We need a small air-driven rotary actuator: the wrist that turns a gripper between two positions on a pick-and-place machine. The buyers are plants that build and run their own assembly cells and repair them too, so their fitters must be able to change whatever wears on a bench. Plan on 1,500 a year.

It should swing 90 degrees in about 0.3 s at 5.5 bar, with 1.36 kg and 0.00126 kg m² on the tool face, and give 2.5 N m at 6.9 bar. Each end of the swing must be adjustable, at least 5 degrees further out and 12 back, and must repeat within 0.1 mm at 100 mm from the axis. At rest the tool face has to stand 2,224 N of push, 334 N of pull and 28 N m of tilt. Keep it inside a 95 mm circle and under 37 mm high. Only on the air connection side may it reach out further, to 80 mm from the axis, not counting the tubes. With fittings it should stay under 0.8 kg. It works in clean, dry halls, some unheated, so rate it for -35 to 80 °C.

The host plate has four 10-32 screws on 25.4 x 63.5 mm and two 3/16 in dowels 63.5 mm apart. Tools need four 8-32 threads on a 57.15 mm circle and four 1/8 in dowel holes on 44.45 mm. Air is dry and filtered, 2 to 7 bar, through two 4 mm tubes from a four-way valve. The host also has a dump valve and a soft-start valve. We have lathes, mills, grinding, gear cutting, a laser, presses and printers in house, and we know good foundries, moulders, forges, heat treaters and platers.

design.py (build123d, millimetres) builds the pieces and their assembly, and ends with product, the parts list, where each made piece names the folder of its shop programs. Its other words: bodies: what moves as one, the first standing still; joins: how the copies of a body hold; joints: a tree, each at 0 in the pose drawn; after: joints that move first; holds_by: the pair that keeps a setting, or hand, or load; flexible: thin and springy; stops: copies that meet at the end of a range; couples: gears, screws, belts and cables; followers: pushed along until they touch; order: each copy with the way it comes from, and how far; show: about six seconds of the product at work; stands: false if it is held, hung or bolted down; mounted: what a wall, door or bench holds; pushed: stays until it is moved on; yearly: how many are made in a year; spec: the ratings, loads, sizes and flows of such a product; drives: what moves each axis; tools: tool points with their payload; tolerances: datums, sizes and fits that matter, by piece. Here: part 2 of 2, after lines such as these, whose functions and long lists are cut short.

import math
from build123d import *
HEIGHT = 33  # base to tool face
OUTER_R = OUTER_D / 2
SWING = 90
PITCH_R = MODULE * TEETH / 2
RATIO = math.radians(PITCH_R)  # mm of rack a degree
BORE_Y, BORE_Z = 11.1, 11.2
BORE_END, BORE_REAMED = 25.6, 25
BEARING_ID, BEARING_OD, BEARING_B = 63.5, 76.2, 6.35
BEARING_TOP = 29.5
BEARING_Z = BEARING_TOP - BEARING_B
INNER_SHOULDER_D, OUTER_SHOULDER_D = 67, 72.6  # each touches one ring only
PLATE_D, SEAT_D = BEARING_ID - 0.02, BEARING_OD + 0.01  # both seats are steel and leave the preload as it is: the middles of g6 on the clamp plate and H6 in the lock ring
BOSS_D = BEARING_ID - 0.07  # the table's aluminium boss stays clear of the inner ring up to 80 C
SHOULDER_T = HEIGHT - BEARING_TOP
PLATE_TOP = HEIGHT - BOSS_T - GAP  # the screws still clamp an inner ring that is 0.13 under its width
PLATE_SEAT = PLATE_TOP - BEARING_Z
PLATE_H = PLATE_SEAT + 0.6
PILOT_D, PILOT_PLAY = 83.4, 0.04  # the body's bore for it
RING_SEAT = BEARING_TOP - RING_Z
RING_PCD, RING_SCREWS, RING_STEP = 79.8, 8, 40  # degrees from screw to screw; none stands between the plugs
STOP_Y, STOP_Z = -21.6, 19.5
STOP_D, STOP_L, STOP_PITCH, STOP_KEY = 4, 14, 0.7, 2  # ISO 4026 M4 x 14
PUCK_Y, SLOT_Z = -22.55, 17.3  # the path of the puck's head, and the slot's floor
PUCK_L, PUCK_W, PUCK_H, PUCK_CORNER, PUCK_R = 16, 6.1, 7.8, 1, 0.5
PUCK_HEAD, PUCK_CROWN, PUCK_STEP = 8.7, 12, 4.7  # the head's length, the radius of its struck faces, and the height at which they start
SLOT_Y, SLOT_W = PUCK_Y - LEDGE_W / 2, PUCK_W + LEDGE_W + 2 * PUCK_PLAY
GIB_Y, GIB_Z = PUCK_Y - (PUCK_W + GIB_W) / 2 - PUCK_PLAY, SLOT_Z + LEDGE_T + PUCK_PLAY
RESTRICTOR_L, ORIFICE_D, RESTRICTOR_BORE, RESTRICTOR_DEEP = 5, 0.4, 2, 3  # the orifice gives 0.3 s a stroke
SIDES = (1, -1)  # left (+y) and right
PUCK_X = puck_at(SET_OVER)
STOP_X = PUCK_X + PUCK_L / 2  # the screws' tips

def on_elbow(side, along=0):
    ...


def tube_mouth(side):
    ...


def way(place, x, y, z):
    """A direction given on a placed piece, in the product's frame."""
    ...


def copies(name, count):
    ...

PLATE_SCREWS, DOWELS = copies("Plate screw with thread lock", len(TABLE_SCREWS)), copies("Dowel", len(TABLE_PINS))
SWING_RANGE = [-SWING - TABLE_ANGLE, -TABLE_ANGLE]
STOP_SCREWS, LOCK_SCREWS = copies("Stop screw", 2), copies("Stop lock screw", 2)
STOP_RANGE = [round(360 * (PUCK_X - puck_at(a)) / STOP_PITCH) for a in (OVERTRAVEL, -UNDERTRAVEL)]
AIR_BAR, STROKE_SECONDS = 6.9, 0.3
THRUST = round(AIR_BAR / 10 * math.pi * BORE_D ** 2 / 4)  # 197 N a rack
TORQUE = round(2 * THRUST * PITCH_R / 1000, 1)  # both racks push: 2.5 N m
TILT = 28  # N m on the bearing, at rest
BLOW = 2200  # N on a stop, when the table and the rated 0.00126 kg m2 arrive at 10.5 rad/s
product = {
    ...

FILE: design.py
    "joins": [
        ["Pinion-1", "Turntable-1", "press"],
        ["Nameplate-1", "Body-1", "glue"],
        *[[dowel, piece, "press"] for dowel in DOWELS for piece in ("Clamp plate-1", "Turntable-1")],
        ["Ring dowel-1", "Body-1", "press"],
        *[[f"Passage ball-{k}", "Body-1", "press"] for k in range(1, 5)],
        *[[f"Restrictor-{k}", f"Port plug-{k}", "press"] for k in (1, 2)],
        ["Left tube-1", "Collet-1", "clamp"],
        ["Right tube-1", "Collet-2", "clamp"],
    ],
    "joints": [
        # the swing as set for 90 degrees; its ends move with the stop screws, from 60 to 106 degrees in all
        {"name": "swing", "type": "hinge", "on": "body", "moves": "table", "at": [0, 0, BEARING_Z + BEARING_B / 2], "axis": [0, 0, 1], "range": SWING_RANGE},
        *[{"name": name, "type": "slide", "on": "body", "moves": name, "at": [0, side * BORE_Y, BORE_Z], "axis": [-side, 0, 0], "range": [a * RATIO for a in SWING_RANGE]}
          for name, side in (("left rack", 1), ("right rack", -1))],
        {"name": "puck", "type": "slide", "on": "body", "moves": "puck", "at": [PUCK_X, PUCK_Y, SLOT_Z], "axis": [1, 0, 0], "range": [-2 * PUCK_X, 0]},
        # each stop screw over its setting range, with its lock screw backed off; past that both can be turned right out
        *[{"name": f"{where} stop", "type": "screw", "on": "body", "moves": f"{where} stop", "at": [end * STOP_X, STOP_Y, STOP_Z], "axis": [-end, 0, 0], "pitch": STOP_PITCH,
           "range": STOP_RANGE, "after": {"swing": other_end, f"{where} lock": STOP_RANGE[0]}, "holds_by": [lock, screw]}
          for where, end, other_end, screw, lock in zip(("front", "rear"), (-1, 1), SWING_RANGE[::-1], STOP_SCREWS, LOCK_SCREWS)],
        *[{"name": f"{where} lock", "type": "screw", "on": "body", "moves": f"{where} lock", "at": [end * (STOP_X + STOP_L), STOP_Y, STOP_Z], "axis": [-end, 0, 0], "pitch": STOP_PITCH,
           "range": [STOP_RANGE[0], 0]} for where, end in (("front", -1), ("rear", 1))],
    ],
    "followers": [{"joint": "puck", "between": ["Puck-1", "Clamp plate-1"], "pushed": True}],
    "stops": [
        # the swing ends when the plate has driven the puck onto a screw
        *[{"joint": "swing", "at": at, "between": ["Puck-1", screw]} for at, screw in zip(SWING_RANGE, STOP_SCREWS)],
        *[{"joint": "puck", "at": at, "between": ["Puck-1", screw]} for at, screw in zip((-2 * PUCK_X, 0), STOP_SCREWS)],
        *[{"joint": f"{where} lock", "at": 0, "between": [lock, screw]} for where, lock, screw in zip(("front", "rear"), LOCK_SCREWS, STOP_SCREWS)],
    ],
    "couples": [
        {"follows": "left rack", "drive": "swing", "ratio": RATIO, "between": ["Piston rack-1", "Pinion-1"]},
        {"follows": "right rack", "drive": "swing", "ratio": RATIO, "between": ["Piston rack-2", "Pinion-1"]},
    ],
    "drives": [{"joint": name, "by": ["Body-1", f"Piston rack-{k}"], "rated": THRUST, "peak": THRUST, "speed": round(SWING * RATIO / STROKE_SECONDS), "brake": False}
               for k, name in ((1, "left rack"), (2, "right rack"))],
    "tools": [{"on": "Turntable-1", "at": [0, 0, HEIGHT], "payload_kg": 1.36}],
    # cups and O-rings are stretched into their grooves
    "order": [
        {"put": ["Body-1"]},
        {"put": ["Passage ball-1", "Passage ball-3"], "from": [1, 0, 0], "travel": 15},
        {"put": ["Passage ball-2", "Passage ball-4"], "from": [0, 1, 0], "travel": 20},
        {"put": ["Ring dowel-1"], "from": [0, 0, 1], "travel": 15},
        {"put": ["Puck-1"], "from": [0, 0, 1], "travel": 20},
        {"put": ["Gib-1"], "from": [0, 0, 1], "travel": 20},
        {"put": copies("Gib screw with thread lock", 2), "from": [0, 0, 1], "travel": 20},
        # a gauge that seats in both plug mouths pushes the racks in by their flats, and holds them teeth inward at mid-stroke
        *[step for k, side in ((1, 1), (2, -1)) for step in (
            {"group": f"piston {k}", "steps": [
                {"put": [f"Piston rack-{k}"]},
                {"put": [f"Piston seal-{2 * k - 1}"], "from": [-side, 0, 0], "travel": 10},
                {"put": [f"Piston seal-{2 * k}"], "from": [side, 0, 0], "travel": 10}]},
            {"put": [f"@piston {k}"], "from": [-1, 0, 0], "travel": 75})],
        {"group": "table", "steps": [
            {"put": ["Turntable-1"]},
            {"put": ["Pinion-1"], "from": [0, 0, -1], "travel": 15},
            {"group": "ring", "steps": [
                {"put": ["Lock ring-1"]},
                {"put": ["Bearing outer ring-1", "Bearing balls-1", "Bearing inner ring-1"], "from": [0, 0, -1], "travel": 12}]},
            {"put": ["@ring"], "from": [0, 0, -1], "travel": 30},
            {"group": "plate", "steps": [{"put": ["Clamp plate-1"]}, {"put": DOWELS, "from": [0, 0, -1], "travel": 12}]},
            {"put": ["@plate"], "from": [0, 0, -1], "travel": 30},  # pressed home on the bearing, then screwed
            {"put": PLATE_SCREWS, "from": [0, 0, -1], "travel": 30}]},
        # a pin through a rim hole holds table and lock ring at mid-swing, so the ring finds its dowel on the right tooth only
        {"put": ["@table"], "from": [0, 0, 1], "travel": 35},
        {"put": copies("Ring screw with thread lock", RING_SCREWS), "from": [0, 0, -1], "travel": 30},
        *[step for k in (1, 2) for step in (
            {"group": f"plug {k}", "steps": [
                {"put": [f"Port plug-{k}"]},
                {"put": [f"Plug O-ring-{k}"], "from": [1, 0, 0], "travel": 8},
                {"put": [f"Check seal-{k}"], "from": [1, 0, 0], "travel": 10},
                {"put": [f"Restrictor-{k}"], "from": [1, 0, 0], "travel": 10}]},
            {"put": [f"@plug {k}"], "from": [-1, 0, 0], "travel": 25})],
        # once the swing is set, each lock screw goes in with thread lock; the stop screws stay dry
        *[{"put": [screw], "from": [end, 0, 0], "travel": 30} for screws in (STOP_SCREWS, LOCK_SCREWS) for screw, end in zip(screws, (-1, 1))],
        *[step for k, side, extra in ((1, 1, ["Release cap-1"]), (2, -1, [])) for step in (
            {"put": [f"Sealing washer-{3 * k - 2}"], "from": [-1, 0, 0], "travel": 10},
            {"put": [f"Stem-{k}"], "from": [-1, 0, 0], "travel": 15},
            {"put": [f"Sealing washer-{3 * k - 1}"], "from": [-1, 0, 0], "travel": 10},
            {"put": [f"Elbow-{k}", f"Collet-{k}", *extra], "from": [-1, 0, 0], "travel": 15},
            {"put": [f"Sealing washer-{3 * k}"], "from": [-1, 0, 0], "travel": 10},
            {"put": [f"Banjo screw-{k}"], "from": [-1, 0, 0], "travel": 20})],
        {"put": ["Left tube-1"], "from": way(on_elbow(1), 1, 0, 0), "travel": 20},
        {"put": ["Right tube-1"], "from": way(on_elbow(-1), 1, 0, 0), "travel": 20},
        {"put": ["Nameplate-1"], "from": [0, -1, 0], "travel": 15},
    ],
    "show": [{"move": {"swing": SWING_RANGE[end]}, "seconds": seconds} for end, seconds in ((1, 0.5), (0, 1.3), (1, 1.3), (0, 1.3))] + [{"move": {"swing": 0}, "seconds": 1.3}],
    "tolerances": {
        "Body": {"general": "ISO 2768-fH", "datums": [[OUTER_SHOULDER_D / 2 + 1, 0, BEARING_Z], [0, PILOT_D / 2, BEARING_TOP - 2]], "features": [
            {"at": [0, PILOT_D / 2, BEARING_TOP - 2], "size": "JS7"},
            {"at": [0, SLOT_Y, SLOT_Z], "place": 0.02},
            {"at": [0, GIB_Y, GIB_Z], "place": 0.02}]},
        "Lock ring": {"general": "ISO 2768-fH", "datums": [[0, OUTER_SHOULDER_D / 2 + 1, RING_SEAT], [0, SEAT_D / 2, RING_SEAT / 2]], "features": [
            {"at": [0, SEAT_D / 2, RING_SEAT / 2], "size": "JS6"},
            {"at": [0, (PILOT_D - PILOT_PLAY) / 2, RING_SEAT / 2], "size": "js7", "position": 0.02}]},
        "Turntable": {"general": "ISO 2768-fH", "datums": [[0, INNER_SHOULDER_D / 2 - 1, -SHOULDER_T], [0, BOSS_D / 2, -SHOULDER_T - 1]], "features": [
            {"at": [0, BOSS_D / 2, -SHOULDER_T - 1], "size": "js6"}]},
        "Clamp plate": {"general": "ISO 2768-fH", "datums": [[0, INNER_SHOULDER_D / 2 - 1, -PLATE_SEAT], [0, PLATE_D / 2, -PLATE_SEAT / 2]], "features": [
            {"at": [0, PLATE_D / 2, -PLATE_SEAT / 2], "size": "js7"}]},
        "together": [["Turntable", "Clamp plate"]],  # the dowel holes, with both screwed onto a setting ring in the bearing's place
    },
    "stands": False,
    "mounted": ["Body-1"],
    "spec": {
        "grams": 640,
        "celsius": [-35, 80],
        "work": [{"drive": "left rack", "by": "fluid", "out": "swing", "travel": SWING, "newtons": round(0.8 * THRUST * PITCH_R), "rated": THRUST}],  # one rack's share, less friction
        "loads": [
            {"on": "Turntable-1", "newtons": 2224, "way": [0, 0, -1], "at": [0, 0, HEIGHT]},
            {"on": "Turntable-1", "newtons": 334, "way": [0, 0, 1], "at": [0, 0, HEIGHT]},
            {"on": "Turntable-1", "newtons": round(1000 * TILT / OUTER_R), "way": [0, 0, -1], "at": [OUTER_R, 0, HEIGHT]},
            {"on": "Puck-1", "newtons": BLOW, "way": [1, 0, 0], "at": [PUCK_X - PUCK_HEAD / 2, PUCK_Y, (PLATE_TOP - PLATE_H + SLOT_Z + PUCK_H) / 2]},
            {"joint": "swing", "newton_metres": TORQUE},
            {"in": "Body-1", "bar": 7},
        ],
        "flows": [{"of": "air", "bar": 7, "in": tube_mouth(side), "out": [BORE_END - 1, -side * BORE_Y, BORE_Z], "bore": ORIFICE_D} for side in SIDES],
    },
}
